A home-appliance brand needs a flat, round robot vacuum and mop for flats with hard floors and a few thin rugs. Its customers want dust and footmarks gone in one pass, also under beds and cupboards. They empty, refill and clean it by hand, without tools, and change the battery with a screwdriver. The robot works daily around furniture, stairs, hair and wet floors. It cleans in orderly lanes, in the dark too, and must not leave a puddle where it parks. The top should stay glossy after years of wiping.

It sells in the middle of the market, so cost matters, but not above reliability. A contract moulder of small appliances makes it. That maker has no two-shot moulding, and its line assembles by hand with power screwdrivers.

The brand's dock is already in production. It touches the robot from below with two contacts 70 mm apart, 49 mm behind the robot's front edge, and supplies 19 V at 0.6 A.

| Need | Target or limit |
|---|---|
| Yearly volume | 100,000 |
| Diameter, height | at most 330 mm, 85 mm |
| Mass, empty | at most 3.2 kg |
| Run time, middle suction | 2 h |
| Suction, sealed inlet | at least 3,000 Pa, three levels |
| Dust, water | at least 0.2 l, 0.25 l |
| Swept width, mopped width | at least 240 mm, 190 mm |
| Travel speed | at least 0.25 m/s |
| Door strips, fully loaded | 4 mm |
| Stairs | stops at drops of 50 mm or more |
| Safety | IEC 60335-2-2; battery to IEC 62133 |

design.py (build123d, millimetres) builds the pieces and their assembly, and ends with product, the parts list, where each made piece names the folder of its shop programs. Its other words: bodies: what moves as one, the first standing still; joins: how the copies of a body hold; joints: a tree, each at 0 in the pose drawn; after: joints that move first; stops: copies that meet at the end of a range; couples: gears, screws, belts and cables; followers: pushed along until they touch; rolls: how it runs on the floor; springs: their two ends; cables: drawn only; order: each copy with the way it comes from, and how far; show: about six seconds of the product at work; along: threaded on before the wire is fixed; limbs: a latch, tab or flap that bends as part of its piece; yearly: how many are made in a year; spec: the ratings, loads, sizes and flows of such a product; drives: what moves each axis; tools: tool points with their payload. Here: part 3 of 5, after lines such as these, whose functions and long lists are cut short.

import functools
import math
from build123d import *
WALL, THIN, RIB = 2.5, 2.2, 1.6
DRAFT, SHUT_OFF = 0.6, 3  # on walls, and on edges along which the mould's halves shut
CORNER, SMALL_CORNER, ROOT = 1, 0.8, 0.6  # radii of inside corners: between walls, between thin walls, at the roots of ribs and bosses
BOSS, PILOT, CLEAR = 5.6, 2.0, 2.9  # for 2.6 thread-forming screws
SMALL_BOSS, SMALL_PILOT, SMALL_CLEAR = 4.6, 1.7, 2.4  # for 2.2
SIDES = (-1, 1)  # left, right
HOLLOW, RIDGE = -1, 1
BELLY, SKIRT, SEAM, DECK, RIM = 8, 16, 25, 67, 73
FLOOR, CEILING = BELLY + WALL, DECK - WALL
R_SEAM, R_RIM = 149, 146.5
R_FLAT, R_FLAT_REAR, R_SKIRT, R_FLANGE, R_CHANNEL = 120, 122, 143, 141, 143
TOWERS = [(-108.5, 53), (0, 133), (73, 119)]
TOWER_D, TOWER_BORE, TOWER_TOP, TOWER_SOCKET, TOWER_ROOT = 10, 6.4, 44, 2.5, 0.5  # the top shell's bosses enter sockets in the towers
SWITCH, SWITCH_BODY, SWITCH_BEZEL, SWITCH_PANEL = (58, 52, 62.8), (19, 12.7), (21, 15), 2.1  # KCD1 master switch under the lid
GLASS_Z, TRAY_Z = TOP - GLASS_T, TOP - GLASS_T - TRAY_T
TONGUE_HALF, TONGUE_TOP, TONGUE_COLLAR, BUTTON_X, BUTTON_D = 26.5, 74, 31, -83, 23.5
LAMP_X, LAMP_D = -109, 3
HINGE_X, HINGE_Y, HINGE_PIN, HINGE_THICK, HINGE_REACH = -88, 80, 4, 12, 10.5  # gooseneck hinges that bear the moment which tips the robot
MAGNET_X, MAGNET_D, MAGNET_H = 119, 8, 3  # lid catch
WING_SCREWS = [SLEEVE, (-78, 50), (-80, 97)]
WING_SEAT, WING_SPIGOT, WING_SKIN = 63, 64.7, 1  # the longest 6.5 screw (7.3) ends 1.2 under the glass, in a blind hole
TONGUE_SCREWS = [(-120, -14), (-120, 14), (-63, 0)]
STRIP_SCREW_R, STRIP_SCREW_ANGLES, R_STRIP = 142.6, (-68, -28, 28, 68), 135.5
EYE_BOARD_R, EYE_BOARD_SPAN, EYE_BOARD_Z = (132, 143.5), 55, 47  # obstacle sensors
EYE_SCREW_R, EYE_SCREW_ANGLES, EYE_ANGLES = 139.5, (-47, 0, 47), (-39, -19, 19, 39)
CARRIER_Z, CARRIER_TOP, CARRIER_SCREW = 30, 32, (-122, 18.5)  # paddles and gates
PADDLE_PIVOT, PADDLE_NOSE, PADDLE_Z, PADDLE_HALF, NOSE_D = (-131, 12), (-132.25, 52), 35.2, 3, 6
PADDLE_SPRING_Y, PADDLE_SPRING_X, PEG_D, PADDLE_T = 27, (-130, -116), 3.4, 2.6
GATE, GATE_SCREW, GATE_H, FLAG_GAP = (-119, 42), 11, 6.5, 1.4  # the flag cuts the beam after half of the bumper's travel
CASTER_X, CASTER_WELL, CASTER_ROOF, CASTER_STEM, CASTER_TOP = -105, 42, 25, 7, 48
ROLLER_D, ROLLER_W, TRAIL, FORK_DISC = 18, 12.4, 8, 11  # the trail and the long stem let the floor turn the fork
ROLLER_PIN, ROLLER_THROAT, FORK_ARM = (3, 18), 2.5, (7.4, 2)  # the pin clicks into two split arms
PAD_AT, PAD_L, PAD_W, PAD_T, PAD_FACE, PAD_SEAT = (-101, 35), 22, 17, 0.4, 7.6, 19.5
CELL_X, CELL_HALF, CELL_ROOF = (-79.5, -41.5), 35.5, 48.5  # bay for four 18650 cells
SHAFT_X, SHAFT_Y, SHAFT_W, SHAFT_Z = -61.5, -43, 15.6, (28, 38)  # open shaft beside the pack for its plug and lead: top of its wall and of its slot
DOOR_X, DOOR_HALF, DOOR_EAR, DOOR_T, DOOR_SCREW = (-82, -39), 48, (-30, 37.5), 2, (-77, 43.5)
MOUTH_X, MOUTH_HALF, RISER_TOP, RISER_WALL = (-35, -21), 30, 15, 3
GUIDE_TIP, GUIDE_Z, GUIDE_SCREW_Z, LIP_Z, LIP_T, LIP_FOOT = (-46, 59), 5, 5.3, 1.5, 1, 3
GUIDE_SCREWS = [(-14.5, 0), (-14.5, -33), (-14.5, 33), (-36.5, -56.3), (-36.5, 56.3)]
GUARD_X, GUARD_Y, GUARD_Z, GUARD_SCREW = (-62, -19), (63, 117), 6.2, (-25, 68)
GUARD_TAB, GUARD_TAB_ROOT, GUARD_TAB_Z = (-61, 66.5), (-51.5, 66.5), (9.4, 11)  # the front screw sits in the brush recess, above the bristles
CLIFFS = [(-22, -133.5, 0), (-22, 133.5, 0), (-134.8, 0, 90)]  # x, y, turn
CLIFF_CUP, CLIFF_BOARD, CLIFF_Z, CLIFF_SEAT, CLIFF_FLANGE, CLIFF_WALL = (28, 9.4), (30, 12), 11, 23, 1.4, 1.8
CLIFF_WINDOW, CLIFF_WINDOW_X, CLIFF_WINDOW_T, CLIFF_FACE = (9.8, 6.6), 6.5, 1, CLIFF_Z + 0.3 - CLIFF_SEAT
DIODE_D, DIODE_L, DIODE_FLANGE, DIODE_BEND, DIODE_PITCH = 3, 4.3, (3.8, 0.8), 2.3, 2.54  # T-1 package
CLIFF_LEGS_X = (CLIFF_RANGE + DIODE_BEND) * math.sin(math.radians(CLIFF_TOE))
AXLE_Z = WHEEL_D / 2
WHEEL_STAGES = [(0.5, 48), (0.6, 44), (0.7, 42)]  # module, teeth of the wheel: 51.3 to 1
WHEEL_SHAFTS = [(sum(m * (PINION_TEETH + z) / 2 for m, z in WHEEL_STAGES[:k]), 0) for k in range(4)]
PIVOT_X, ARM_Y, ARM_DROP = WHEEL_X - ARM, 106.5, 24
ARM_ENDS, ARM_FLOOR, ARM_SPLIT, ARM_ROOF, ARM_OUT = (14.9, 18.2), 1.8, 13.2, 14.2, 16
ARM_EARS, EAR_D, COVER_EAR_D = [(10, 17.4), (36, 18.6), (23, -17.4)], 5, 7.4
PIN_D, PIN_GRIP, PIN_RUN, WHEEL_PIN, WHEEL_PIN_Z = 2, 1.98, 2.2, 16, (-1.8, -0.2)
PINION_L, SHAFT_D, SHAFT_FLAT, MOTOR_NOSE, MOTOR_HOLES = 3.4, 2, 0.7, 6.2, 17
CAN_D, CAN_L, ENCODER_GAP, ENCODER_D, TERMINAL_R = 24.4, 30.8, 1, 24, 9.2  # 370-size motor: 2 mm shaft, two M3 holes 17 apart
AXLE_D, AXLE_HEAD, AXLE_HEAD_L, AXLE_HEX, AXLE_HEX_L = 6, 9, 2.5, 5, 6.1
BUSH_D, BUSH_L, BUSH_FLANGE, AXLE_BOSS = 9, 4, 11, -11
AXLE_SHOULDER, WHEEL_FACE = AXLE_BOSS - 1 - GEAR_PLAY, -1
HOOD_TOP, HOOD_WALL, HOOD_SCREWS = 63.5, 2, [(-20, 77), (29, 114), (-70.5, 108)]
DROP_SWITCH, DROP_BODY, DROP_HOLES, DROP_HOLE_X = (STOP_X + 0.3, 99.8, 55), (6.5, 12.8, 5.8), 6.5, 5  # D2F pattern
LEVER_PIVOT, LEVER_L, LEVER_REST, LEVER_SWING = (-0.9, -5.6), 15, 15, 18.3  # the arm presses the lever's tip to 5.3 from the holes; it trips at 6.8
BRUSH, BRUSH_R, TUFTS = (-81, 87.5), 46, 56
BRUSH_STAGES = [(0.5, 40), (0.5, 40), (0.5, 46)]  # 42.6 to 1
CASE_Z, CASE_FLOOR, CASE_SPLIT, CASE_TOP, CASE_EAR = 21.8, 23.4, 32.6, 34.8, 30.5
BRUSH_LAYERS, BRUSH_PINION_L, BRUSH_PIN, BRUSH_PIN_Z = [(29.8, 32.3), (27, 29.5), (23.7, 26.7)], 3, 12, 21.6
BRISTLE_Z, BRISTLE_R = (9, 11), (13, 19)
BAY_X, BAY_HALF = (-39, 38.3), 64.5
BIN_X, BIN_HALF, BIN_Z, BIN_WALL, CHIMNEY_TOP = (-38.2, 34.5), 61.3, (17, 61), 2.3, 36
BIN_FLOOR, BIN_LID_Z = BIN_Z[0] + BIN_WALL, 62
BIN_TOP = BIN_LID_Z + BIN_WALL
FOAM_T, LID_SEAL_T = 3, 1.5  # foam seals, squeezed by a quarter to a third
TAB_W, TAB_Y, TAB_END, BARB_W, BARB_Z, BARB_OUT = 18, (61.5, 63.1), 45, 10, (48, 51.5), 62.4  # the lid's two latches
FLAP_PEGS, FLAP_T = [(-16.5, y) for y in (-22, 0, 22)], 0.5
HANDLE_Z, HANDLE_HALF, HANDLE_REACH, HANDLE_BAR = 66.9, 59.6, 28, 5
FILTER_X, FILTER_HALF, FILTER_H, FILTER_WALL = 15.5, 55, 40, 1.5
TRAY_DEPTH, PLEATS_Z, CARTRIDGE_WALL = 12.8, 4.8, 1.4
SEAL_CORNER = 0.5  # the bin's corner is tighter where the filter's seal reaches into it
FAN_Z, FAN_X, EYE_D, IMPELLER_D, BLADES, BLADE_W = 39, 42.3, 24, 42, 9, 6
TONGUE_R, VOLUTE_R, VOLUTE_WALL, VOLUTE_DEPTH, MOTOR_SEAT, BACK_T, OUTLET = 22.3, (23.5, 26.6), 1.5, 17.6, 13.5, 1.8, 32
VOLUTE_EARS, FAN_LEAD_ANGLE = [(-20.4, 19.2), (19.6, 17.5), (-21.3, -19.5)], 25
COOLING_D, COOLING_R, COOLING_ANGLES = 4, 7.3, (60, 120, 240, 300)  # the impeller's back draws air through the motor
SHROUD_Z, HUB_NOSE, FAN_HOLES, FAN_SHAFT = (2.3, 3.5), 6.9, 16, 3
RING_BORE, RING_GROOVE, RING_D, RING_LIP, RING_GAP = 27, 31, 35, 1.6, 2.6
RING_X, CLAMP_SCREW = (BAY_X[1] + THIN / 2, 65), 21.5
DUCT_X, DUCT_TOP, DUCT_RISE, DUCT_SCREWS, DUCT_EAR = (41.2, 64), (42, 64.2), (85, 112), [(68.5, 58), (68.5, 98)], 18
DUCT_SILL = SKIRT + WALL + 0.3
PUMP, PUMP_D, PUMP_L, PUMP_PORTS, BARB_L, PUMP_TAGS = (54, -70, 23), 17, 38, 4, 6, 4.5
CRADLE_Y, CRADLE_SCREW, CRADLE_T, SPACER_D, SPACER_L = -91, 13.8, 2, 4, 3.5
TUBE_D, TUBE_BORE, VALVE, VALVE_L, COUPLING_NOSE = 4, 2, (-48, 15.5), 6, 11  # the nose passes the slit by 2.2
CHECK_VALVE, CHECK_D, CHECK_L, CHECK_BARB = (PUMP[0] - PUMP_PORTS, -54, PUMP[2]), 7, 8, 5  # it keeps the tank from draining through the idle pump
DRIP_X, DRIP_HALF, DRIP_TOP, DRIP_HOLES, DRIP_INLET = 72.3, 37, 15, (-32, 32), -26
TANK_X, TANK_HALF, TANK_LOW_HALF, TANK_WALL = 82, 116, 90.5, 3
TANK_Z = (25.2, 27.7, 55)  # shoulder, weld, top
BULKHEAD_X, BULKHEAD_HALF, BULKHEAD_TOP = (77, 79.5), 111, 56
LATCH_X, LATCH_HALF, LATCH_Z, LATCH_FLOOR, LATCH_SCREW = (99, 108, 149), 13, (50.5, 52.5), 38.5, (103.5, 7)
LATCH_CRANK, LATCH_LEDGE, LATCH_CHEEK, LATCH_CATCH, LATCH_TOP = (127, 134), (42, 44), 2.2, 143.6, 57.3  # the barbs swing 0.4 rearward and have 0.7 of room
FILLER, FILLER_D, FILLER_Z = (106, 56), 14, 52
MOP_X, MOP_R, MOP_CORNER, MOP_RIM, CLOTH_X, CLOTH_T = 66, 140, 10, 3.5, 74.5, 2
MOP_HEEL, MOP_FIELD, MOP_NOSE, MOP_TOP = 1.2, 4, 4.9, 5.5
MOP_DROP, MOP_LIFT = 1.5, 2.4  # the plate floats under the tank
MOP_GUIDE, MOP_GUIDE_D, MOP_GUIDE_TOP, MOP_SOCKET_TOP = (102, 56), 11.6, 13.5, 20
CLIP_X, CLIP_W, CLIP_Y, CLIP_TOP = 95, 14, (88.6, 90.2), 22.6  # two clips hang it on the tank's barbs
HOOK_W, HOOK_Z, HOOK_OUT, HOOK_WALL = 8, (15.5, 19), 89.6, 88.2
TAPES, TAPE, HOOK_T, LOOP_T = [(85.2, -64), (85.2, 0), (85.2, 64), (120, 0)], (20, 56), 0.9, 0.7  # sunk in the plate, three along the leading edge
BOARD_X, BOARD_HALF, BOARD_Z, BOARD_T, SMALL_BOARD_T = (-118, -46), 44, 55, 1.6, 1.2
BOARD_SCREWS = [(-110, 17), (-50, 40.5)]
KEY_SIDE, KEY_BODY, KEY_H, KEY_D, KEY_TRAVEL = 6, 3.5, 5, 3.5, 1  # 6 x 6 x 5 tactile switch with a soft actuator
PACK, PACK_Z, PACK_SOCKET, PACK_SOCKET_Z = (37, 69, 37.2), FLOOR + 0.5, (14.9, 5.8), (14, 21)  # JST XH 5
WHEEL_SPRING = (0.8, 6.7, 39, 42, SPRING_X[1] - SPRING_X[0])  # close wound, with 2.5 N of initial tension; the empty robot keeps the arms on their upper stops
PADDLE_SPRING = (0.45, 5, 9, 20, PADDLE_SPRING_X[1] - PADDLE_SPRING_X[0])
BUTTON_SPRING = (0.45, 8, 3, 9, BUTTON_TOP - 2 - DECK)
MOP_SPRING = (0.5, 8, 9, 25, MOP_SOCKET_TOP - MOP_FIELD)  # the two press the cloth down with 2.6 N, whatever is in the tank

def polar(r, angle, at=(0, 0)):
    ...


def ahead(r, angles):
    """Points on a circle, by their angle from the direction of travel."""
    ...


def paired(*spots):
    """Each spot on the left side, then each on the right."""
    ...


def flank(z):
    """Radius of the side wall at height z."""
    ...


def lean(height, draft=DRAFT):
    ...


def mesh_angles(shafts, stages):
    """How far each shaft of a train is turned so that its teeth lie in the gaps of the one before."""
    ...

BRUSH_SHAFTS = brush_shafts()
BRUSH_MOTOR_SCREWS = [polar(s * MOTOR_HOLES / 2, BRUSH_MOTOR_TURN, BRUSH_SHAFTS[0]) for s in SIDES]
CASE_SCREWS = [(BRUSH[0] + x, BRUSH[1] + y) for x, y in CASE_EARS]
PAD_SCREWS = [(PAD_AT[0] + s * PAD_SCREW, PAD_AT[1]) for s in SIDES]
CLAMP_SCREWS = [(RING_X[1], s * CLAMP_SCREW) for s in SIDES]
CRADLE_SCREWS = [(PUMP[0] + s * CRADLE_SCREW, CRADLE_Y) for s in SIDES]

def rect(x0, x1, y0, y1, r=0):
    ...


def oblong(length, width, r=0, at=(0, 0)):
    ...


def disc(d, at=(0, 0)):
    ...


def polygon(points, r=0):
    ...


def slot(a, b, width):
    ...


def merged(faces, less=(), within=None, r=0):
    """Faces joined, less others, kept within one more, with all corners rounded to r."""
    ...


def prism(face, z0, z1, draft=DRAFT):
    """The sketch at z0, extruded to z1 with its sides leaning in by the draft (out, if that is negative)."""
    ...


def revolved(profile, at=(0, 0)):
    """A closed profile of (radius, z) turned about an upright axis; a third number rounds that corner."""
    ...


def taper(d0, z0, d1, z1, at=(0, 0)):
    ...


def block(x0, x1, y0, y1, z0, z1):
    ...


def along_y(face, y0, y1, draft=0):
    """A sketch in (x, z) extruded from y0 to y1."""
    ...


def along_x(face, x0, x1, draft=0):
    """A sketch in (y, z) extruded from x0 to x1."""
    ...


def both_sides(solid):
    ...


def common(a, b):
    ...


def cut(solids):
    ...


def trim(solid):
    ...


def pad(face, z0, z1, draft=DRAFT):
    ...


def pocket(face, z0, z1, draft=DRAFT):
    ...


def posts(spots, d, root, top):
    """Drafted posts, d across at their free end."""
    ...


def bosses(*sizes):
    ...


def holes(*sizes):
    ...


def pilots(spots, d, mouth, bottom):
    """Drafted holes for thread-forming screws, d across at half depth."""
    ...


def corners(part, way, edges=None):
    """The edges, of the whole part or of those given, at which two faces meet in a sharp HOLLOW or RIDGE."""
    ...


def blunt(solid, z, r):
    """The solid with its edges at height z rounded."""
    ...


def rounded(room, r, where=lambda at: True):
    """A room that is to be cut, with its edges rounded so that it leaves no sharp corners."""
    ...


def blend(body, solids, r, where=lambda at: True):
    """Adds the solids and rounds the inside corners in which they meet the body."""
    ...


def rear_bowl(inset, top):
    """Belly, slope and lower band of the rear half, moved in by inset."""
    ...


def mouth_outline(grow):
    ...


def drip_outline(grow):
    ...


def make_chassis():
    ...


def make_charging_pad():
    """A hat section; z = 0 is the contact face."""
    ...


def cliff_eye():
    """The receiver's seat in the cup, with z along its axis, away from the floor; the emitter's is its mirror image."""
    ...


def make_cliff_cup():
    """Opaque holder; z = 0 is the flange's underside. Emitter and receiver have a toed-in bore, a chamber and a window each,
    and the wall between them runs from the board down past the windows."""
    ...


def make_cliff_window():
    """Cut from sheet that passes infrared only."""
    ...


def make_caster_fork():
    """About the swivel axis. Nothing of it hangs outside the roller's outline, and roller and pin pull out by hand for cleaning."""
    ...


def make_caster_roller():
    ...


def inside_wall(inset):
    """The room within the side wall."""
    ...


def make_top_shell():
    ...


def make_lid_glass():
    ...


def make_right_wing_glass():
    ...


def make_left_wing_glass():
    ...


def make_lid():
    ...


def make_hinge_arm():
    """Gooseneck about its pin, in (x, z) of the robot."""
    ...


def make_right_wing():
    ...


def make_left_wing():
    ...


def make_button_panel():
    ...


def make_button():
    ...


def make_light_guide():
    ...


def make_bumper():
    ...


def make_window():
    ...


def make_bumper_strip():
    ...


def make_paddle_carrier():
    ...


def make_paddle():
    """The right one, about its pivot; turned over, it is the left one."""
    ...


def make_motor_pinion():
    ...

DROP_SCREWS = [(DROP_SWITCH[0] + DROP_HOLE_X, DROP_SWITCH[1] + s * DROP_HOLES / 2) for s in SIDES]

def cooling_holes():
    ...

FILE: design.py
def make_fan_clamp():
    with BuildPart() as clamp:
        add(common(along_y(disc(RING_D + 1.4, (0, -0.3)), -3, 3), prism(oblong(2 * RING_D, RING_GAP), 0, RING_D)))
        for s in SIDES:
            pad(merged([disc(6.4, (s * CLAMP_SCREW, 0)), rect(0, s * CLAMP_SCREW, -RING_GAP / 2 + 0.1, RING_GAP / 2 - 0.1)]), 0, WALL, 0)
        cut(along_y(disc(RING_GROOVE), -5, 5))
        holes([(s * CLAMP_SCREW, 0) for s in SIDES], CLEAR, 0, WALL)
    return clamp.part


def duct_body(inset):
    """Low under the master switch, and rising to the grille."""
    (low, high), (y0, y1) = (z - inset for z in DUCT_TOP), (y + 0.35 * inset for y in DUCT_RISE)
    side = polygon([(0, 0), (200, 0), (200, high), (y1, high), (y0, low), (0, low)])
    return common(prism(rect(DUCT_X[0] + inset, DUCT_X[1] - inset, OUTLET + 0.2 + inset, 190), FLOOR, RIM), along_x(side, 0, 100))


def duct_room():
    return rounded(duct_body(THIN), CORNER, lambda at: at.Z > FLOOR + 1)


def duct_inlet():
    """The window that the fan blows into; its sides lean, since the mould shuts along them."""
    flare = lean(FAN_Z - FLOOR, SHUT_OFF)
    return prism(rect(FAN_X + VOLUTE_WALL - 0.2, FAN_X + VOLUTE_DEPTH + flare, OUTLET + 0.4 - flare, OUTLET + 6), FLOOR, FAN_Z, SHUT_OFF)


def duct_end():
    return taper(2 * (flank(FLOOR) - WALL - 0.3), FLOOR - 5, 2 * (flank(RIM) - WALL - 0.4), RIM)


def duct_floor():
    """What lies above the chassis' floor and its slope."""
    return revolved([(0, FLOOR), (R_FLAT_REAR - 1.2, FLOOR), (R_SKIRT - 0.6, DUCT_SILL), (R_SEAM, DUCT_SILL), (R_SEAM, RIM), (0, RIM)])


def duct_ears():
    return [slot((x - 5, y), (x, y), 6.4) for x, y in DUCT_SCREWS]

def make_exhaust_duct():
    """A channel that the chassis' floor closes, from the fan to the grille; the air leaves sideways, 28 to 61 above the floor."""
    with BuildPart() as duct:
        add(duct_body(0))
        add([prism(ear, DUCT_EAR, DUCT_EAR + WALL, 0) for ear in duct_ears()])
        cut([duct_room(), duct_inlet()])
        trim(duct_end())
        trim(duct_floor())
        holes(DUCT_SCREWS, CLEAR, DUCT_EAR, DUCT_EAR + WALL)
    return duct.part


# ---------------------------------------------------------------- Dust bin
def bin_outline(grow):
    return rect(BIN_X[0] - grow, BIN_X[1] + grow, -BIN_HALF - grow, BIN_HALF + grow, 5 + grow)


def bin_room(corner):
    return blunt(prism(bin_outline(-BIN_WALL), BIN_Z[1], BIN_FLOOR), BIN_FLOOR, corner)


def bin_port():
    return along_x(disc(EYE_D + 2, (0, FAN_Z)), BIN_X[1] - BIN_WALL - 1, 100)


def make_bin():
    z0, z1 = BIN_Z
    guide_top = BIN_FLOOR + FILTER_H - 2
    barb = polygon([(BIN_HALF - 1, BARB_Z[0]), (BARB_OUT, BARB_Z[0]), (BARB_OUT, BARB_Z[0] + 0.6), (BIN_HALF - 0.3, BARB_Z[1]), (BIN_HALF - 1, BARB_Z[1])])
    with BuildPart() as tub:
        pad(bin_outline(0), z1, z0)
        cut(bin_room(CORNER))
        cut(common(bin_room(SEAL_CORNER), block(FILTER_X, BIN_X[1], -FILTER_HALF, FILTER_HALF, z0, z1)))
        # Chimney over the inlet, with a ledge and pegs for the flap
        chimney = merged([mouth_outline(1.8), rect(MOUTH_X[0] - 1.8, sum(MOUTH_X) / 2, -MOUTH_HALF - 1.8, MOUTH_HALF + 1.8)])
        blend(tub, [prism(chimney, z0 + 1, CHIMNEY_TOP)], SMALL_CORNER, lambda at: at.Z < CHIMNEY_TOP - 1)
        blend(tub, [prism(slot((x - 3.2, y), (x, y), 5), z0 + 1, CHIMNEY_TOP) for x, y in FLAP_PEGS], ROOT)
        add([taper(2.2, CHIMNEY_TOP, 2.1, CHIMNEY_TOP + 1.5, at) for at in FLAP_PEGS])
        pocket(mouth_outline(0), z0, CHIMNEY_TOP)
        # Guides that hold the filter against the rear wall, and barbs for the lid
        guides = [rect(FILTER_X - BIN_WALL, FILTER_X, FILTER_HALF - 3, BIN_HALF - 1), rect(FILTER_X + 7, FILTER_X + 7 + BIN_WALL, FILTER_HALF + 0.2, BIN_HALF - 1)]
        blend(tub, [side for plan in guides for side in both_sides(prism(plan, z0 + 1, guide_top))], SMALL_CORNER, lambda at: BIN_FLOOR + 0.1 < at.Z)
        add(both_sides(along_x(barb, -BARB_W / 2, BARB_W / 2)))
        cut(bin_port())
    return tub.part


def tab_window():
    return along_y(rect(-BARB_W / 2 - 0.5, BARB_W / 2 + 0.5, BARB_Z[0], BARB_Z[1] + 1), BIN_HALF - 1, 100)


def make_bin_lid():
    under, filter_top = BIN_LID_Z, BIN_FLOOR + FILTER_H
    with BuildPart() as lid:
        pad(merged([bin_outline(0), oblong(TAB_W, 2 * TAB_Y[1])]), under, BIN_TOP, 0)
        pad(merged([bin_outline(-BIN_WALL - 0.2)], [bin_outline(-BIN_WALL - 1.6)]), under, filter_top + 0.3, 0)
        # Latches, which a finger lifts off the bin's barbs
        add(both_sides(prism(rect(-TAB_W / 2, TAB_W / 2, *TAB_Y), under, TAB_END)))
        cut(both_sides(tab_window()))
        # Wedge that presses the filter's upper edge against its seal
        wedge = polygon([(FILTER_X - 1.4, under), (FILTER_X + 0.95, under), (FILTER_X - 0.5, filter_top - 4), (FILTER_X - 1.3, filter_top - 4)])
        add(common(along_y(wedge, -FILTER_HALF, FILTER_HALF), prism(oblong(60, 2 * FILTER_HALF - 16), under, BIN_FLOOR)))
        # Lugs for the handle
        lug = merged([disc(5.4, (0, HANDLE_Z)), polygon([(-3.4, BIN_TOP - 1), (3.4, BIN_TOP - 1), (2.6, HANDLE_Z + 0.6), (-2.6, HANDLE_Z + 0.6)])])
        add(both_sides(common(along_y(lug, 0, 100), prism(rect(-9, 9, HANDLE_HALF + 0.3, TAB_Y[1] - 0.1), BIN_TOP - 1, RIM))))
        cut(along_y(disc(PIN_GRIP, (0, HANDLE_Z)), -BAY_HALF, BAY_HALF))
    return lid.part


def make_bin_lid_seal():
    with BuildPart() as seal:
        pad(merged([bin_outline(0)], [bin_outline(-BIN_WALL)]), 0, LID_SEAL_T, 0)
    return seal.part


def make_port_seal():
    with BuildPart() as seal:
        pad(merged([disc(RING_D - 2)], [disc(RING_BORE)]), 0, FOAM_T, 0)
    return seal.part


def make_bin_handle():
    """About its pivots, lying flat."""
    half, drop = HANDLE_HALF, HANDLE_Z - BIN_TOP
    bail = merged([rect(-20, HANDLE_REACH, -half, half, 10)], [rect(-30, HANDLE_REACH - HANDLE_BAR - 2, HANDLE_BAR - half, half - HANDLE_BAR, 5)], rect(0, 50, -70, 70))
    with BuildPart() as handle:
        pad(bail, -2, 2, 0)
        add(both_sides(along_y(disc(5), half - HANDLE_BAR, half)))
        add([taper(3.2, -1, 3, -drop, at) for at in paired((HANDLE_REACH - 3.5, 40))])
        cut(along_y(disc(PIN_RUN), -half, half))
    return handle.part


def make_bin_flap():
    """Thin rubber that the air stream lifts."""
    with BuildPart() as flap:
        pad(rect(MOUTH_X[0] - 0.2, FLAP_PEGS[0][0] + 3.2, -MOUTH_HALF - 1.2, MOUTH_HALF + 1.2, 3), 0, FLAP_T, 0)
        holes(FLAP_PEGS, 2.4, 0, FLAP_T)
    return flap.part


def make_inlet_seal():
    with BuildPart() as seal:
        pad(merged([mouth_outline(RISER_WALL + 0.2)], [mouth_outline(0)]), 0, FOAM_T, 0)
    return seal.part


def filter_outline(grow):
    return oblong(2 * (FILTER_HALF + grow), FILTER_H + 2 * grow, max(2.5 + grow, 0.6))


def make_filter_frame():
    """Tray for the washable mesh and foam; z = 0 is its dirty side."""
    opening = (2 * FILTER_HALF - 14) / 4
    with BuildPart() as frame:
        pad(filter_outline(0), TRAY_DEPTH, 0)
        pocket(filter_outline(-FILTER_WALL), TRAY_DEPTH, FILTER_WALL)
        cut([prism(oblong(opening, FILTER_H - 7, 1.5, ((k - 1.5) * (opening + 2.3), 0)), 0, FILTER_WALL, 0) for k in range(4)])
    return frame.part


def make_filter_foam():
    with BuildPart() as foam:
        pad(filter_outline(-FILTER_WALL - 0.15), 0, FOAM_T, 0)
    return foam.part


def cartridge_outline(grow):
    """The room for the pleats."""
    return filter_outline(grow - FILTER_WALL - 0.15 - CARTRIDGE_WALL)


def make_filter_cartridge():
    """Frame of the pleated filter; it nests in the tray, and its flange carries the seal."""
    with BuildPart() as cartridge:
        pad(cartridge_outline(CARTRIDGE_WALL), TRAY_DEPTH, PLEATS_Z)
        pad(filter_outline(0), TRAY_DEPTH, TRAY_DEPTH + CARTRIDGE_WALL, 0)
        pocket(cartridge_outline(0), TRAY_DEPTH + CARTRIDGE_WALL, PLEATS_Z)
    return cartridge.part


def make_filter_seal():
    with BuildPart() as seal:
        pad(merged([filter_outline(0)], [cartridge_outline(0)]), 0, FOAM_T, 0)
    return seal.part


# ---------------------------------------------------------------- Water
def tank_outline(grow, half=TANK_HALF):
    return merged([disc(2 * (R_SEAM - 0.1 + grow))], within=rect(TANK_X - grow, 200, -half - grow, half + grow), r=3 + grow * 0.8)


def valve_port():
    return along_x(disc(8, VALVE), 0, TANK_X + 3.5)


def clip_recess(grow=0):
    """In the tank's right side, for the mop plate's clip."""
    half = CLIP_W / 2 + 0.4 + grow
    return prism(rect(CLIP_X - half, CLIP_X + half, HOOK_WALL - grow, TANK_LOW_HALF + 5), TANK_Z[0] + grow, 0, -DRAFT)


def make_tank_base():
    shoulder, weld, _ = TANK_Z
    low = lambda inset, top, r: common(rear_bowl(inset, top), prism(rect(TANK_X + inset, 200, inset - TANK_LOW_HALF, TANK_LOW_HALF - inset, r), top, 0))
    barb = polygon([(HOOK_WALL - 0.5, HOOK_Z[0] - 1), (HOOK_OUT, HOOK_Z[1] - 0.6), (HOOK_OUT, HOOK_Z[1]), (HOOK_WALL - 0.5, HOOK_Z[1])])
    with BuildPart() as base:
        add(low(0.1, shoulder + 0.5, 3.4))
        pad(tank_outline(0), shoulder, weld, 0)
        add([prism(rect(BULKHEAD_X[1], TANK_X + 2, y - 4, y + 4), shoulder, weld, 0) for y in (-75, 75)])  # stops
        pad(merged([tank_outline(1.3 - TANK_WALL)], [tank_outline(-TANK_WALL)]), weld, weld + 1.2, 0)  # tongue
        cut(rounded(low(WALL + 0.1, weld + 2, 0), 0.7, lambda at: at.Z < weld))
        # Blind sockets for the mop plate's guides and springs; recesses with barbs for its clips
        blend(base, both_sides(common(posts([MOP_GUIDE], MOP_GUIDE_D + 0.6 + 2 * THIN, BELLY, MOP_SOCKET_TOP + THIN)[0], low(1, weld, 2.5))), ROOT)
        cut(both_sides(blunt(taper(MOP_GUIDE_D + 0.7, BELLY, MOP_GUIDE_D + 0.45, MOP_SOCKET_TOP, MOP_GUIDE), MOP_SOCKET_TOP, ROOT)))
        add(both_sides(common(clip_recess(WALL), low(1, weld, 2.5))))
        cut(both_sides(clip_recess()))
        add(both_sides(along_x(barb, CLIP_X - HOOK_W / 2, CLIP_X + HOOK_W / 2)))
        blend(base, [prism(rect(TANK_X + 7, R_FLAT_REAR - 10, y - 1, y + 1), FLOOR, shoulder) for y in (-40, -10, 10, 40)], ROOT)  # baffles
        cut(valve_port())
    return base.part


def latch_recess(grow=0):
    plan = rect(LATCH_X[0] - 1 - grow, 200, -LATCH_HALF - 1 - grow, LATCH_HALF + 1 + grow, 2 + grow)
    return blunt(prism(plan, LATCH_FLOOR - grow, RIM + 30, -DRAFT), LATCH_FLOOR - grow, CORNER + grow)


def make_tank_top():
    _, weld, top = TANK_Z
    with BuildPart() as cover:
        pad(tank_outline(0), weld, top)
        trim(inside_wall(0.02))
        with BuildPart(mode=Mode.PRIVATE) as room:
            pad(rect(TANK_X + TANK_WALL, 200, TANK_WALL - TANK_HALF, TANK_HALF - TANK_WALL), weld, top - TANK_WALL)
            trim(inside_wall(TANK_WALL))
            cut([latch_recess(WALL), taper(29, top, 28.4, FILLER_Z - THIN, FILLER)])
        cut(room.part)
        fillet(corners(cover.part, HOLLOW), CORNER)
        blend(cover, [prism(rect(TANK_X + 1.5, TANK_X + 14, y - 1, y + 1), top - 1, weld + 4) for y in (-84, -34, 34, 84)], ROOT, lambda at: at.Z > weld + 4.1)  # baffles
        pocket(tank_outline(1.4 - TANK_WALL), weld, weld + 1.3, 0)
        cut(latch_recess())
        bosses(paired(LATCH_SCREW), BOSS, LATCH_FLOOR - 1, LATCH_Z[0])
        pad(rect(LATCH_X[1] - THIN, LATCH_X[1], -LATCH_HALF + 1, LATCH_HALF - 1), LATCH_FLOOR - 1, LATCH_Z[0])  # the leaf bends over this rib
        pilots(paired(LATCH_SCREW), PILOT, LATCH_Z[0], LATCH_FLOOR + 1.5)
        holes([FILLER], 24, top, FILLER_Z, True)
        holes([FILLER], FILLER_D, FILLER_Z, FILLER_Z - THIN)
    return cover.part


def latch_side(z_leaf, z_ledge, shift):
    """One face of the cranked leaf in (x, z), from its root to the thumb's ledge."""
    return [(LATCH_X[0], z_leaf), (LATCH_CRANK[0] + shift, z_leaf), (LATCH_CRANK[1] + shift, z_ledge), (LATCH_X[2], z_ledge)]


def under_latch():
    ahead_of_root = [(LATCH_X[0] - 2, z) for z in (LATCH_FLOOR, LATCH_Z[0])]
    return along_y(polygon(ahead_of_root + latch_side(LATCH_Z[0], LATCH_LEDGE[0], -1)[1:] + [(LATCH_X[2], LATCH_FLOOR)]), -LATCH_HALF - 2, LATCH_HALF + 2)


def make_tank_latch():
    """A leaf that lies nearly level with its two barbs, so that they move straight down from behind the shell's rear wall; it is cranked down to a ledge for the thumb."""
    (x0, _, x1), (z0, z1) = LATCH_X, LATCH_Z
    cheek = polygon([(LATCH_CRANK[0] - 1, LATCH_FLOOR), (LATCH_CRANK[0] - 1, z1), (LATCH_CATCH - 9, z1), (LATCH_CATCH - 0.8, LATCH_TOP), (LATCH_CATCH, LATCH_TOP), (LATCH_CATCH + 0.2, LATCH_FLOOR)])
    with BuildPart() as latch:
        add(along_y(polygon([(x0, z0), *latch_side(z1, LATCH_LEDGE[1], 0), (x1, LATCH_FLOOR), (x0, LATCH_FLOOR)]), -LATCH_HALF, LATCH_HALF))
        add(both_sides(common(along_y(cheek, 0, 20), prism(rect(x0, x1, LATCH_HALF - LATCH_CHEEK, LATCH_HALF + 1), LATCH_FLOOR, RIM))))
        trim(prism(rect(x0 - 1, x1 + 1, -LATCH_HALF, LATCH_HALF), LATCH_LEDGE[0], RIM))
        cut(under_latch())
        pad(rect(x1 - 2.2, x1 - 0.6, 3 - LATCH_HALF, LATCH_HALF - 3), LATCH_LEDGE[1], LATCH_LEDGE[1] + 1.5, 0)
        holes(paired(LATCH_SCREW), CLEAR, z0, z1)
    return latch.part


def make_filler_plug():
    r = FILLER_D / 2
    with BuildPart() as plug:
        add(revolved([(0, 2), (9.5, 2), (9.5, 0), (r + 0.3, 0), (r + 0.3, -THIN), (r + 0.6, -THIN - 0.5), (r + 0.6, -THIN - 1), (r - 0.4, -5), (r - 1.7, -5), (r - 1.7, 0), (0, 0)]))
        pad(oblong(5, 6, 1, (9, 0)), 1, 2, 0)  # tab
        holes([(0, 0)], 1.3, 2, 0)  # vent
    return plug.part


def mop_outline(grow):
    return merged([disc(2 * (MOP_R + grow))], within=rect(MOP_X - grow, 200, -200, 200), r=MOP_CORNER + grow)


def cloth_outline(grow):
    return merged([disc(2 * (MOP_R - 2.4 + grow))], within=rect(CLOTH_X - grow, 200, -200, 200), r=8 + grow)


def clip_window():
    return along_y(rect(CLIP_X - HOOK_W / 2 - 0.5, CLIP_X + HOOK_W / 2 + 0.5, HOOK_Z[0] - MOP_LIFT - 0.5, HOOK_Z[1] + MOP_DROP), CLIP_Y[0] - 0.3, 200)


def make_mop_plate():
    """It backs the whole cloth, whose leading edge lies behind the heel of the ramp. With the tank out of the robot, it unclips by hand."""
    y0, y1 = CLIP_Y
    ramp = polygon([(MOP_X, MOP_NOSE), (CLOTH_X - 1.3, MOP_HEEL), (CLOTH_X - 1.3, 0), (MOP_X, 0)])
    field = merged([disc(2 * (MOP_R - MOP_RIM))], within=rect(MOP_X + MOP_RIM, 200, -200, 200), r=MOP_CORNER - MOP_RIM)
    gutter = polygon([(MOP_X + MOP_RIM, MOP_TOP), (DRIP_X - 1.3, MOP_FIELD - 0.1), (CLOTH_X + 1, CLOTH_T + 1), (CLOTH_X + 1, MOP_TOP)])
    lead_in = polygon([(y0 - 0.5, CLIP_TOP - 1.8), (y0 + 0.7, CLIP_TOP), (y0 - 0.5, CLIP_TOP)])
    with BuildPart() as carrier:
        pad(mop_outline(0), MOP_NOSE, MOP_HEEL)
        pad(mop_outline(0), MOP_NOSE, MOP_TOP, 20)
        cut(along_y(ramp, -200, 200))
        pocket(cloth_outline(0.3), MOP_HEEL, CLOTH_T, 0)
        pocket(field, MOP_TOP, MOP_FIELD, 55)
        # Sunk seats for the tapes
        add([prism(oblong(TAPE[0] + 3.6, TAPE[1] + 3.6, 2, at), MOP_FIELD - 0.2, MOP_TOP - 0.1, 0) for at in TAPES])
        cut([prism(oblong(TAPE[0] + 0.6, TAPE[1] + 0.6, at=at), CLOTH_T, CLOTH_T + HOOK_T + LOOP_T, 0) for at in TAPES])
        # Gutters lead the drops to slots over the cloth
        for y in DRIP_HOLES:
            cut([along_y(gutter, y - 2.2, y + 2.2), block(CLOTH_X + 1, CLOTH_X + 12, y - 2.2, y + 2.2, CLOTH_T, MOP_TOP)])
        # Guides, which grip the end coils of their springs and whose collars are the stop under the tank, and clips
        bosses(paired(MOP_GUIDE), MOP_GUIDE_D + 3, MOP_FIELD - 0.2, BELLY + 0.1 - MOP_LIFT)
        bosses(paired(MOP_GUIDE), MOP_GUIDE_D - 0.1, MOP_FIELD - 0.2, MOP_GUIDE_TOP)
        cut(both_sides(taper(MOP_SPRING[1] + 0.6, MOP_GUIDE_TOP, MOP_SPRING[1] - 0.06, MOP_FIELD, MOP_GUIDE)))
        add(both_sides(prism(rect(CLIP_X - CLIP_W / 2, CLIP_X + CLIP_W / 2, y0 - 0.15, y1 + 0.15), MOP_FIELD - 0.2, CLIP_TOP)))
        cut(both_sides(clip_window()) + both_sides(along_x(lead_in, MOP_X, MOP_R)))
    return carrier.part


def make_mop_cloth():
    with BuildPart() as cloth:
        pad(cloth_outline(0), 0, CLOTH_T, 0)
    return cloth.part


def make_drip_bar():
    with BuildPart() as bar:
        pad(drip_outline(0), FLOOR, DRIP_TOP)
        pocket(drip_outline(-1.8), FLOOR, DRIP_TOP - 1.8, 0)
        add(taper(3.3, DRIP_TOP, 3.1, DRIP_TOP + 4, (DRIP_X, DRIP_INLET)))
        holes([(DRIP_X, DRIP_INLET)], 1.4, DRIP_TOP + 4, FLOOR)
    return bar.part


def make_water_coupling():
    """Its nose pushes through the slit of the tank's valve; z = 0 is the bulkhead's rear face."""
    seat = TUBE_D / 2 + 0.47
    with BuildPart() as coupling:
        add(revolved([(0.7, -8.5), (1.55, -8.5), (1.65, -2.6), (seat, -2.6), (seat, 0), (4, 0), (4, 1.2), (2.05, 1.2), (1.95, COUPLING_NOSE - 1.8), (1.4, COUPLING_NOSE), (0.75, COUPLING_NOSE), (0.65, 0.6)]))
    return coupling.part


def make_pump_cradle():
    """Rubber half shell about y; two hold the pump, with their ears squeezed down to the spacers."""
    with BuildPart() as cradle:
        add(common(along_y(disc(PUMP_D + 2 * CRADLE_T, (0, -0.3)), -14, 14), prism(oblong(2 * PUMP_D, 14), 0, PUMP_D)))
        pad(slot((-CRADLE_SCREW, 0), (CRADLE_SCREW, 0), 6.8), 0, CRADLE_T, 0)
        cut(along_y(disc(PUMP_D), -18, 18))
        holes([(s * CRADLE_SCREW, 0) for s in SIDES], SPACER_D, 0, CRADLE_T)
    return cradle.part


# ---------------------------------------------------------------- Boards, bare
def make_main_board():
    with BuildPart() as board:
        pad(rect(*BOARD_X, -BOARD_HALF, BOARD_HALF, 2), 0, BOARD_T, 0)
        holes(paired(*BOARD_SCREWS), 2.7, 0, BOARD_T)
    return board.part


def eye_board_outline():
    r0, r1 = EYE_BOARD_R
    fan = polygon([(0, 0), *ahead(300, (-EYE_BOARD_SPAN, 0, EYE_BOARD_SPAN))])
    notches = [slot(polar(STRIP_SCREW_R, 180 - a), polar(160, 180 - a), 6.4) for a in STRIP_SCREW_ANGLES[1:3]]
    return merged([disc(2 * r1)], [disc(2 * r0), *notches], fan)


def make_bumper_board():
    with BuildPart() as board:
        pad(eye_board_outline(), 0, BOARD_T, 0)
        holes(ahead(EYE_SCREW_R, EYE_SCREW_ANGLES), SMALL_CLEAR, 0, BOARD_T)
    return board.part


def make_cliff_board():
    with BuildPart() as board:
        pad(oblong(*CLIFF_BOARD, 3), 0, SMALL_BOARD_T, 0)
        holes([(0, 0)], SMALL_CLEAR, 0, SMALL_BOARD_T)
        holes(paired(*[(s * CLIFF_LEGS_X, DIODE_PITCH / 2) for s in SIDES]), 0.9, 0, SMALL_BOARD_T)
    return board.part


def make_encoder_board():
    with BuildPart() as board:
        pad(disc(ENCODER_D), 0, SMALL_BOARD_T, 0)
        holes([(0, 0)], 4, 0, SMALL_BOARD_T)
        holes([(0, s * TERMINAL_R) for s in SIDES], 1.5, 0, SMALL_BOARD_T)
    return board.part


def coil(wire, outer, coils, free, fitted):
    with BuildPart() as spring:
        pad(merged([disc(outer)], [disc(outer - 2 * wire)]), 0, fitted, 0)
    return spring.part


def make_wheel_spring():
    return coil(*WHEEL_SPRING)


def make_paddle_spring():
    return coil(*PADDLE_SPRING)


def make_button_spring():
    return coil(*BUTTON_SPRING)


def make_mop_spring():
    return coil(*MOP_SPRING)


# ---------------------------------------------------------------- Bought parts
def make_screw(d, length, head, height, pointed=True):
    """Cross-recessed pan head."""
    tip = (0.1 * d, 0.8 * d) if pointed else (0.38 * d, 0.12 * d)
    with BuildPart() as screw:
        add(revolved([(0, -length), (tip[0], -length), (d / 2, tip[1] - length), (d / 2, 0), (head / 2, 0), (head / 2, 0.55 * height), (0.31 * head, height), (0, height)]))
        cut([prism(oblong(0.5 * head, 0.12 * head).moved(Rot(0, 0, a)), height, 0.45 * height, 0) for a in (0, 90)])
    return screw.part


def make_tapping_screw(d, length):
    return make_screw(d, length, round(1.9 * d, 1), 0.83 * d)


def make_sunk_screw(d, length, head):
    with BuildPart() as screw:
        add(revolved([(0, -length), (0.1 * d, -length), (d / 2, 0.8 * d - length), (d / 2, (d - head) / 2), (head / 2, 0), (0, 0)]))
        cut([prism(oblong(0.5 * head, 0.12 * head).moved(Rot(0, 0, a)), 0, -0.8, 0) for a in (0, 90)])
    return screw.part


def make_flange_screw(d, length, pointed=True):
    """Pan head with a captive washer, 9 across."""
    with BuildPart() as screw:
        add(make_screw(d, length, 5, 2.4, pointed))
        pad(disc(9), 0, 0.7, 0)
    return screw.part


def make_pin(d, length):
    with BuildPart() as pin:
        add(revolved([(0, 0), (0.4 * d, 0), (d / 2, 0.1 * d), (d / 2, length - 0.1 * d), (0.4 * d, length), (0, length)]))
    return pin.part


def make_bush():
    """The flange stands on z = 0."""
    with BuildPart() as bush:
        add(revolved([(AXLE_D / 2 + 0.03, -BUSH_L), (BUSH_D / 2 - 0.3, -BUSH_L), (BUSH_D / 2, 0.3 - BUSH_L), (BUSH_D / 2, 0), (BUSH_FLANGE / 2, 0), (BUSH_FLANGE / 2, 1), (AXLE_D / 2 + 0.03, 1)]))
    return bush.part


def make_motor_can(d, length, screw, terminal):
    """The mounting face is z = 0."""
    with BuildPart() as can:
        add(revolved([(1.05, 1.5), (MOTOR_NOSE / 2, 1.5), (MOTOR_NOSE / 2, 0), (d / 2 - 0.8, 0), (d / 2, -0.8), (d / 2, 2 - length), (d / 2 - 0.4, 2 - length), (d / 2 - 0.4, -length),
                      (3.5, -length), (3.5, -length - 0.8), (1.05, -length - 0.8)]))
        holes([(0, s * MOTOR_HOLES / 2) for s in SIDES], screw, 0, -4)
        add([prism(disc(1.4, (0, s * TERMINAL_R)), -length, -length - terminal, 0) for s in SIDES])
    return can.part


def make_motor_shaft(nose, tail):
    with BuildPart() as shaft:
        pad(disc(SHAFT_D), -tail, nose, 0)
        cut(block(SHAFT_FLAT, 2, -2, 2, 1.8, nose))
    return shaft.part


def make_ring(d, bore, height):
    with BuildPart() as ring:
        pad(disc(d), 0, height, 0)
        holes([(0, 0)], bore, 0, height)
    return ring.part


def make_fan_stator():
    """Vented base with driver board, bearing tube with two ball bearings, and twelve wound poles."""
    with BuildPart() as stator:
        pad(disc(24), 0, 3.5, 0)
        pad(disc(6.9), -BACK_T, 11.5, 0)
        add([prism(rect(2, 9.3, -1.3, 1.3).moved(Rot(0, 0, 30 * k)), 5, 11, 0) for k in range(12)])
        holes([(0, 0)], FAN_SHAFT + 0.1, -BACK_T, 11.5)
        holes([(s * FAN_HOLES / 2, 0) for s in SIDES], 2, 0, 3)
        holes(cooling_holes(), COOLING_D, 0, 3.5)
    return stator.part


def make_fan_rotor():
    nose = HUB_NOSE - MOTOR_SEAT - BACK_T
    with BuildPart() as rotor:
        add(revolved([(0, nose), (FAN_SHAFT / 2, nose), (FAN_SHAFT / 2, 11.7), (9.7, 11.7), (9.7, 4.2), (11.3, 4.2), (11.3, 12), (10, 13), (0, 13)]))
        cut(block(FAN_SHAFT / 2 - 0.4, 3, -3, 3, nose, nose + 4))
        holes(cooling_holes(), COOLING_D, 11.7, 13)
    return rotor.part


def make_drop_switch():
    """Subminiature microswitch; its lever is hinged on the face x = 0."""
    (depth, length, thick), (x, y) = DROP_BODY, LEVER_PIVOT
    with BuildPart() as switch:
        add(block(0, depth, -length / 2, length / 2, -thick / 2, thick / 2))
        add([block(depth, depth + 3, pin - 0.25, pin + 0.25, -0.5, 0.5) for pin in (-5, 0, 5)])
        add([block(x - 0.6, 0, y - 0.7, y + 0.7, s * 2.05, s * thick / 2) for s in SIDES])
        holes([(DROP_HOLE_X, s * DROP_HOLES / 2) for s in SIDES], 2.1, -thick, thick)
    return switch.part


def make_drop_lever():
    with BuildPart() as lever:
        pad(merged([disc(0.8), rect(-0.1, 0.1, 0, LEVER_L)]).moved(Location((*LEVER_PIVOT, 0), (0, 0, LEVER_REST))), -2, 2, 0)
    return lever.part


def make_cliff_diode():
    """Emitter or phototransistor in its seat; its legs are formed to stand upright in the board."""
    r, (flange_d, flange_t) = DIODE_D / 2, DIODE_FLANGE
    bend = (cliff_eye() * Pos(0, 0, DIODE_BEND)).position
    with BuildPart() as diode:
        add(revolved([(0, -DIODE_L), (r, -DIODE_L, r - 0.1), (r, 0), (flange_d / 2, 0), (flange_d / 2, flange_t), (0, flange_t)]).moved(cliff_eye()))
        for y in (-DIODE_PITCH / 2, DIODE_PITCH / 2):
            add(block(-0.25, 0.25, y - 0.25, y + 0.25, flange_t, DIODE_BEND + 0.1).moved(cliff_eye()))
            pad(oblong(0.6, 0.6, at=(CLIFF_LEGS_X, y)), bend.Z - 0.2, CLIFF_FLANGE + SMALL_BOARD_T + 1, 0)
    return diode.part


def make_key_switch():
    with BuildPart() as switch:
        pad(oblong(KEY_SIDE, KEY_SIDE), 0, KEY_BODY, 0)
        pad(oblong(1.4, KEY_SIDE + 1.6), 0, 0.3, 0)
        holes([(0, 0)], KEY_D + 0.1, KEY_BODY, 1.5 - KEY_TRAVEL)
    return switch.part


def make_key_plunger():
    with BuildPart() as plunger:
        pad(disc(KEY_D), 1.5, KEY_H, 0)
    return plunger.part


def make_bump_gate():
    """Slotted optical switch with a screw tab."""
    with BuildPart() as gate:
        add(block(-3, 3, -7, 7, 0, GATE_H))
        cut(block(-3, 3, -2.2, 2.2, 0.9, GATE_H))
        pad(slot((0, 6), (0, GATE_SCREW), 6), 0, 1.5, 0)
        holes([(0, GATE_SCREW)], SMALL_CLEAR, 0, 1.5)
    return gate.part


def make_master_switch():
    (length, width), wall = SWITCH_BODY, SWITCH_PANEL
    with BuildPart() as switch:
        pad(oblong(length, width), 0, -11, 0)
        pad(oblong(*SWITCH_BEZEL, 1), 0, 1.6, 0)
        add(along_y(polygon([(-7.5, 1.6), (7.5, 1.6), (7.5, 4), (0, 2.4), (-7.5, 2)]), -5, 5))
        for s in SIDES:
            add(along_y(polygon([(s * length / 2, -wall), (s * (length / 2 + 0.6), -wall), (s * length / 2, -wall - 4)]), -2.5, 2.5))
            add(block(s * 3.5 - 0.4, s * 3.5 + 0.4, -2.4, 2.4, -16, -11))
    return switch.part


def make_battery():
    """Four cells in a sleeve, with the protection board and, low on one end, a socket that faces up; z = 0 is the underside."""
    (width, length, height), (socket_w, socket_t), x = PACK, PACK_SOCKET, SHAFT_X - sum(CELL_X) / 2
    with BuildPart() as pack:
        add(along_y(oblong(width, height, 9, (0, height / 2)), -length / 2, length / 2))
        add(block(x - socket_w / 2, x + socket_w / 2, -length / 2 - socket_t, -length / 2, *(z - PACK_Z for z in PACK_SOCKET_Z)))
    return pack.part


def make_bristle_ring():
    (z0, z1), (r0, r1) = BRISTLE_Z, BRISTLE_R
    with BuildPart() as brush:
        pad(merged([disc(2 * r1)], [disc(2 * r0)]), z0, z1, 0)
        for row, (reach, height) in enumerate(((BRUSH_R, 1.5), (BRUSH_R - 3.5, 2.4))):
            root = Vector(r1 - 0.9, 0, (z0 + z1) / 2)
            tuft = Solid.make_cone(0.85, 1.55, (Vector(reach - 0.5, 0, height) - root).length, Plane(root, z_dir=Vector(reach - 0.5, 0, height) - root))
            add([tuft.moved(Rot(0, 0, 360 * (2 * k + row) / TUFTS)) for k in range(TUFTS // 2)])
    return brush.part


def make_filter_mesh():
    with BuildPart() as mesh:
        pad(filter_outline(-FILTER_WALL - 0.2), 0, 0.3, 0)
    return mesh.part


def make_filter_pleats():
    room, folds = cartridge_outline(-0.12), 44
    half = room.bounding_box().max.X
    zigzag = [(-half + 2 * half * k / folds, 7 * (k % 2)) for k in range(folds + 1)]
    with BuildPart() as pleats:
        add(along_y(polygon(zigzag + [(x, z + 0.9) for x, z in zigzag[::-1]]), -FILTER_H / 2, FILTER_H / 2))
        trim(prism(room, -1, 9, 0))
    return pleats.part


def make_pump():
    """Along z from its head; the barbs point to -z."""
    with BuildPart() as pump:
        add(revolved([(0, 0), (PUMP_D / 2 - 1, 0), (PUMP_D / 2, 1), (PUMP_D / 2, PUMP_L - 9), (7.7, PUMP_L - 9), (7.7, PUMP_L), (0, PUMP_L)]))
        add([prism(disc(3.2, (s * PUMP_PORTS, 0)), 0, -BARB_L, 0) for s in SIDES])
        holes([(s * PUMP_PORTS, 0) for s in SIDES], 1.6, -BARB_L, 3)
        cut(block(-PUMP_PORTS, PUMP_PORTS, -0.8, 0.8, 1.4, 3))
        add([prism(disc(1.4, (s * PUMP_TAGS, 0)), PUMP_L, PUMP_L + 2, 0) for s in SIDES])
    return pump.part


def hose(points, bend, ends):
    """Silicone tube through points; each end is stretched over a barb that long."""
    with BuildPart() as tube:
        with BuildLine() as path:
            FilletPolyline(*points, radius=bend) if bend else Line(*points)
        with BuildSketch(Plane(points[0], z_dir=Vector(points[1]) - Vector(points[0]))):
            Circle(TUBE_D / 2)
            Circle(TUBE_BORE / 2, mode=Mode.SUBTRACT)
        sweep(path=path.wire())
        for (a, b), length in zip((points[:2], points[:-3:-1]), ends):
            end = Plane(a, z_dir=Vector(b) - Vector(a))
            add(Solid.make_cylinder(TUBE_D / 2 + 0.4, length, end))
            cut(Solid.make_cylinder(1.5, length + 0.1, end))
    return tube.part


def make_suction_tube():
    x, y, z = PUMP[0] + PUMP_PORTS, PUMP[1], PUMP[2]
    return hose([(BULKHEAD_X[1] - 4, *VALVE), (x + 6, *VALVE), (x, y + 14, z), (x, y + 1.5, z)], 6, (4.5, 4.5))


def make_pump_tube():
    x, y, z = CHECK_VALVE
    return hose([(x, PUMP[1] + 1.5, z), (x, y - CHECK_L / 2 - 0.5, z)], 0, (4.5, 4.5))


def make_check_valve():
    """In line, with a barb at each end; the water runs toward +z."""
    r, half = CHECK_D / 2, CHECK_L / 2
    with BuildPart() as valve:
        add(revolved([(0.8, -half - CHECK_BARB), (1.6, -half - CHECK_BARB), (1.6, -half), (r, -half), (r, half - 2), (r - 1, half), (1.6, half), (1.6, half + CHECK_BARB), (0.8, half + CHECK_BARB)]))
    return valve.part


def make_delivery_tube():
    (x, y, z), across = CHECK_VALVE, DRIP_INLET - 13
    return hose([(x, y + CHECK_L / 2 + 0.5, z), (x, across, z), (DRIP_X, across, z + 5), (DRIP_X, DRIP_INLET, z + 5), (DRIP_X, DRIP_INLET, DRIP_TOP + 0.5)], 6, (4.5, 3.5))


def make_tank_valve():
    """Cross-slit valve: the water presses its lips shut while the tank is out, and the coupling's nose spreads them. z = 0 is the tank's front face."""
    with BuildPart() as valve:
        add(revolved([(2.3, -1), (5.2, -1), (5.2, 0), (4.15, 0), (4.15, 2.7), (4.6, 2.7), (3.8, 4.5), (2.6, VALVE_L), (1.85, VALVE_L), (1.85, -0.4)]))
    return valve.part


def make_tape(thick):
    with BuildPart() as tape:
        pad(oblong(*TAPE), 0, thick, 0)
    return tape.part


# ---------------------------------------------------------------- Where the copies stand
UP, DOWN, FRONT, REAR = [0, 0, 1], [0, 0, -1], [-1, 0, 0], [1, 0, 0]
SIDE_NAMES = {-1: "left", 1: "right"}
FLIP = Rot(180, 0, 0)

WHEEL_TURNS, BRUSH_TURNS = mesh_angles(WHEEL_SHAFTS, WHEEL_STAGES), mesh_angles(BRUSH_SHAFTS, BRUSH_STAGES)
FAN = Plane((FAN_X, 0, FAN_Z), x_dir=(0, 1, 0), z_dir=REAR).location
FAN_MOTOR = FAN * Pos(0, 0, MOTOR_SEAT + BACK_T)
FILTER = Location((FILTER_X, 0, BIN_FLOOR + 0.15), (0, DRAFT, 0)) * Plane((0, 0, FILTER_H / 2), x_dir=(0, 1, 0), z_dir=REAR).location  # it leans with the bin's rear wall
CLIFF_PLACES = [Location((x, y, CLIFF_SEAT), (0, 0, turn)) for x, y, turn in CLIFFS]
CLIFF_BACK = CLIFF_SEAT + CLIFF_FLANGE + SMALL_BOARD_T
ENCODER_Z = -CAN_L - ENCODER_GAP - SMALL_BOARD_T
MAGNET_Z, SHAFT_NOSE = ENCODER_Z - 4.5, 6


def on_arm(s, at=(0, 0), z=0, turn=0):
    """A place on the gear arm of side s."""
    return Plane((PIVOT_X, s * ARM_Y, AXLE_Z), x_dir=REAR, z_dir=(0, s, 0)).location * Location((at[0], -s * at[1], z), (0, 0, -s * turn))


def wheel_shaft(k, z=0):
    return [on_arm(s, WHEEL_SHAFTS[k], z, WHEEL_TURNS[k]) for s in SIDES]


def on_brush(s, at=(0, 0), z=0, turn=0):
    return Location((BRUSH[0] + at[0], s * (BRUSH[1] + at[1]), z), (0, 0, s * turn))


def brush_shaft(k, z=0):
    return [on_brush(s, BRUSH_SHAFTS[k], z, BRUSH_TURNS[k]) for s in SIDES]


def facing(at, way):
    return Plane(at, z_dir=way).location


def from_above(spots, z):
    return [Pos(x, y, z) for x, y in spots]


def from_below(spots, z):
    return [Pos(x, y, z) * FLIP for x, y in spots]


def drop_switch_place(s):
    return Pos(DROP_SWITCH[0], s * DROP_SWITCH[1], DROP_SWITCH[2]) * Rot(90 - 90 * s, 0, 0)


def sided(name, places):
    """The first half of the places for the left side, the second for the right."""
    half = len(places) // 2
    return {f"left {name}": places[:half], f"right {name}": places[half:]}


FASTENERS = {
    "Screw 2.6x8": {
        "board": from_above(paired(*BOARD_SCREWS), BOARD_Z + BOARD_T),
        "hoods": from_above(paired(*HOOD_SCREWS), AXLE_Z + WALL),
        "carrier": from_above(paired(CARRIER_SCREW), CARRIER_TOP),
        "duct": from_above(DUCT_SCREWS, DUCT_EAR + WALL),
        "clamp": from_above(CLAMP_SCREWS, FAN_Z + WALL),
        "latch": from_above(paired(LATCH_SCREW), LATCH_Z[1]),
    },
    "Screw 2.6x12": {"brush drives": from_above(paired(*CASE_SCREWS), CASE_TOP), "pump": from_above(CRADLE_SCREWS, PUMP[2] - CRADLE_T + SPACER_L)},
    "Screw 2.9x13": {"shell": from_below(paired(*TOWERS), TOWER_TOP - WALL)},
    "Screw 2.2x6.5": {
        "pads": from_above(paired(*PAD_SCREWS), PAD_SEAT + PAD_T),
        "cliffs": [place * Pos(0, 0, CLIFF_FLANGE + SMALL_BOARD_T) for place in CLIFF_PLACES],
        "gates": from_above(paired((GATE[0], GATE[1] + GATE_SCREW)), CARRIER_TOP + 1.5),
        "bumper board": from_below(ahead(EYE_SCREW_R, EYE_SCREW_ANGLES), EYE_BOARD_Z),
        "wings": from_below(paired(*WING_SCREWS), WING_SEAT),
        "button panel": from_below(TONGUE_SCREWS, CEILING),
    },
    "Screw 2x10": sided("drop switch", from_below(paired(*DROP_SCREWS), DROP_SWITCH[2] - DROP_BODY[2] / 2)),
    "Screw 2.2x9.5": {"strip": from_below(ahead(STRIP_SCREW_R, STRIP_SCREW_ANGLES), SEAM - 2)},
    "Sunk screw 2.6x8": {"door": from_below(paired(DOOR_SCREW), BELLY), "guide": from_below(GUIDE_SCREWS, GUIDE_SCREW_Z),
                         "guards": from_below(paired(GUARD_SCREW), GUARD_Z) + from_below(paired(GUARD_TAB), GUARD_TAB_Z[0])},
    "Sunk screw 2.2x9.5": {**sided("arm cover", [on_arm(s, at, ARM_OUT) for s in SIDES for at in ARM_EARS]),
                           "volute": [FAN * Pos(x, y, VOLUTE_DEPTH + BACK_T) for x, y in VOLUTE_EARS]},
    "Flange screw 2.6x8": {"caster": from_above([(CASTER_X, 0)], CASTER_TOP + 0.3), "paddles": from_above(paired(PADDLE_PIVOT), PADDLE_Z + PADDLE_HALF + 0.3)},
    "Flange screw M2.5x6": sided("wheel", [place * FLIP for place in wheel_shaft(3, AXLE_SHOULDER - AXLE_HEX_L)]),
    "Screw M3x5": sided("wheel motor", [on_arm(s, (0, t * MOTOR_HOLES / 2), ARM_FLOOR) for s in SIDES for t in SIDES]),
    "Screw M2.5x5": sided("brush motor", [on_brush(s, at, CASE_SPLIT) * FLIP for s in SIDES for at in BRUSH_MOTOR_SCREWS]),
    "Screw M2x4": {"fan motor": [FAN * Pos(s * FAN_HOLES / 2, 0, MOTOR_SEAT) * FLIP for s in SIDES]},
}


def screwed(piece, shape):
    return [place * shape for places in FASTENERS[piece].values() for place in places]


def screws(*uses):
    """The names of the screws for these uses."""
    return [f"{piece}-{k + 1}" for piece, groups in FASTENERS.items() for k, use in enumerate(u for u, places in groups.items() for _ in places) if use in uses]


def copies(piece, places):
    return [place * piece for place in places]


if __name__ == "__main__":
    origin = Location()
    wheel_pin, brush_pin = make_pin(PIN_D, WHEEL_PIN), make_pin(PIN_D, BRUSH_PIN)
    pinion, bush = make_motor_pinion(), make_bush()
    assembly = Compound(children=[
        origin * make_chassis(),  # Chassis-1
        origin * make_top_shell(),  # Top shell-1
        origin * make_lid(),  # Lid-1
        Pos(0, 0, GLASS_Z) * make_lid_glass(),  # Lid glass-1
        *copies(make_hinge_arm(), [Pos(HINGE_X, s * HINGE_Y, DECK) * Rot(90, 0, 0) for s in SIDES]),  # Hinge arm
        *copies(make_pin(MAGNET_D, MAGNET_H), [Pos(MAGNET_X, 0, z) for z in (DECK - MAGNET_H, DECK + 0.2)]),  # Magnet
        origin * make_left_wing(),  # Left wing-1
        origin * make_right_wing(),  # Right wing-1
        Pos(0, 0, GLASS_Z) * make_left_wing_glass(),  # Left wing glass-1
        Pos(0, 0, GLASS_Z) * make_right_wing_glass(),  # Right wing glass-1
        origin * make_button_panel(),  # Button panel-1
        Pos(BUTTON_X, 0) * make_button(),  # Button-1
        Pos(BUTTON_X, 0, DECK) * make_button_spring(),  # Button spring-1
        Pos(LAMP_X, 0) * make_light_guide(),  # Light guide-1
        Location(SWITCH, (0, 0, 90)) * make_master_switch(),  # Master switch-1
        origin * make_bumper(),  # Bumper-1
        origin * make_window(),  # Window-1
        origin * make_bumper_strip(),  # Bumper strip-1
        Pos(0, 0, EYE_BOARD_Z) * make_bumper_board(),  # Bumper board-1
        origin * make_paddle_carrier(),  # Paddle carrier-1
        *copies(make_paddle(), [Pos(x, y, PADDLE_Z) * Rot(90 - 90 * s, 0, 0) for s, (x, y) in zip(SIDES, paired(PADDLE_PIVOT))]),  # Paddle
        *copies(make_paddle_spring(), [facing((PADDLE_SPRING_X[0], s * PADDLE_SPRING_Y, PADDLE_Z), REAR) for s in SIDES]),  # Paddle spring
        *copies(make_bump_gate(), [Location((GATE[0], s * GATE[1], CARRIER_TOP), (0, 0, 90 - 90 * s)) for s in SIDES]),  # Bump gate
        Pos(CASTER_X, 0) * make_caster_fork(),  # Caster fork-1
        facing((CASTER_X + TRAIL, 0, ROLLER_D / 2), (0, 1, 0)) * make_caster_roller(),  # Caster roller-1
        facing((CASTER_X + TRAIL, -ROLLER_PIN[1] / 2, ROLLER_D / 2), (0, 1, 0)) * make_pin(*ROLLER_PIN),  # Caster pin-1
        *copies(make_charging_pad(), from_above(paired(PAD_AT), PAD_FACE)),  # Charging pad
        *copies(make_cliff_cup(), CLIFF_PLACES),  # Cliff cup
        *copies(make_cliff_window(), [place * Pos(s * CLIFF_WINDOW_X, 0, CLIFF_FACE + 0.2) for place in CLIFF_PLACES for s in SIDES]),  # Cliff window
        *copies(make_cliff_diode(), [place * Rot(0, 0, 180) for place in CLIFF_PLACES]),  # Cliff emitter
        *copies(make_cliff_diode(), CLIFF_PLACES),  # Cliff receiver
        *copies(make_cliff_board(), [place * Pos(0, 0, CLIFF_FLANGE + SMALL_BOARD_T) * FLIP for place in CLIFF_PLACES]),  # Cliff board
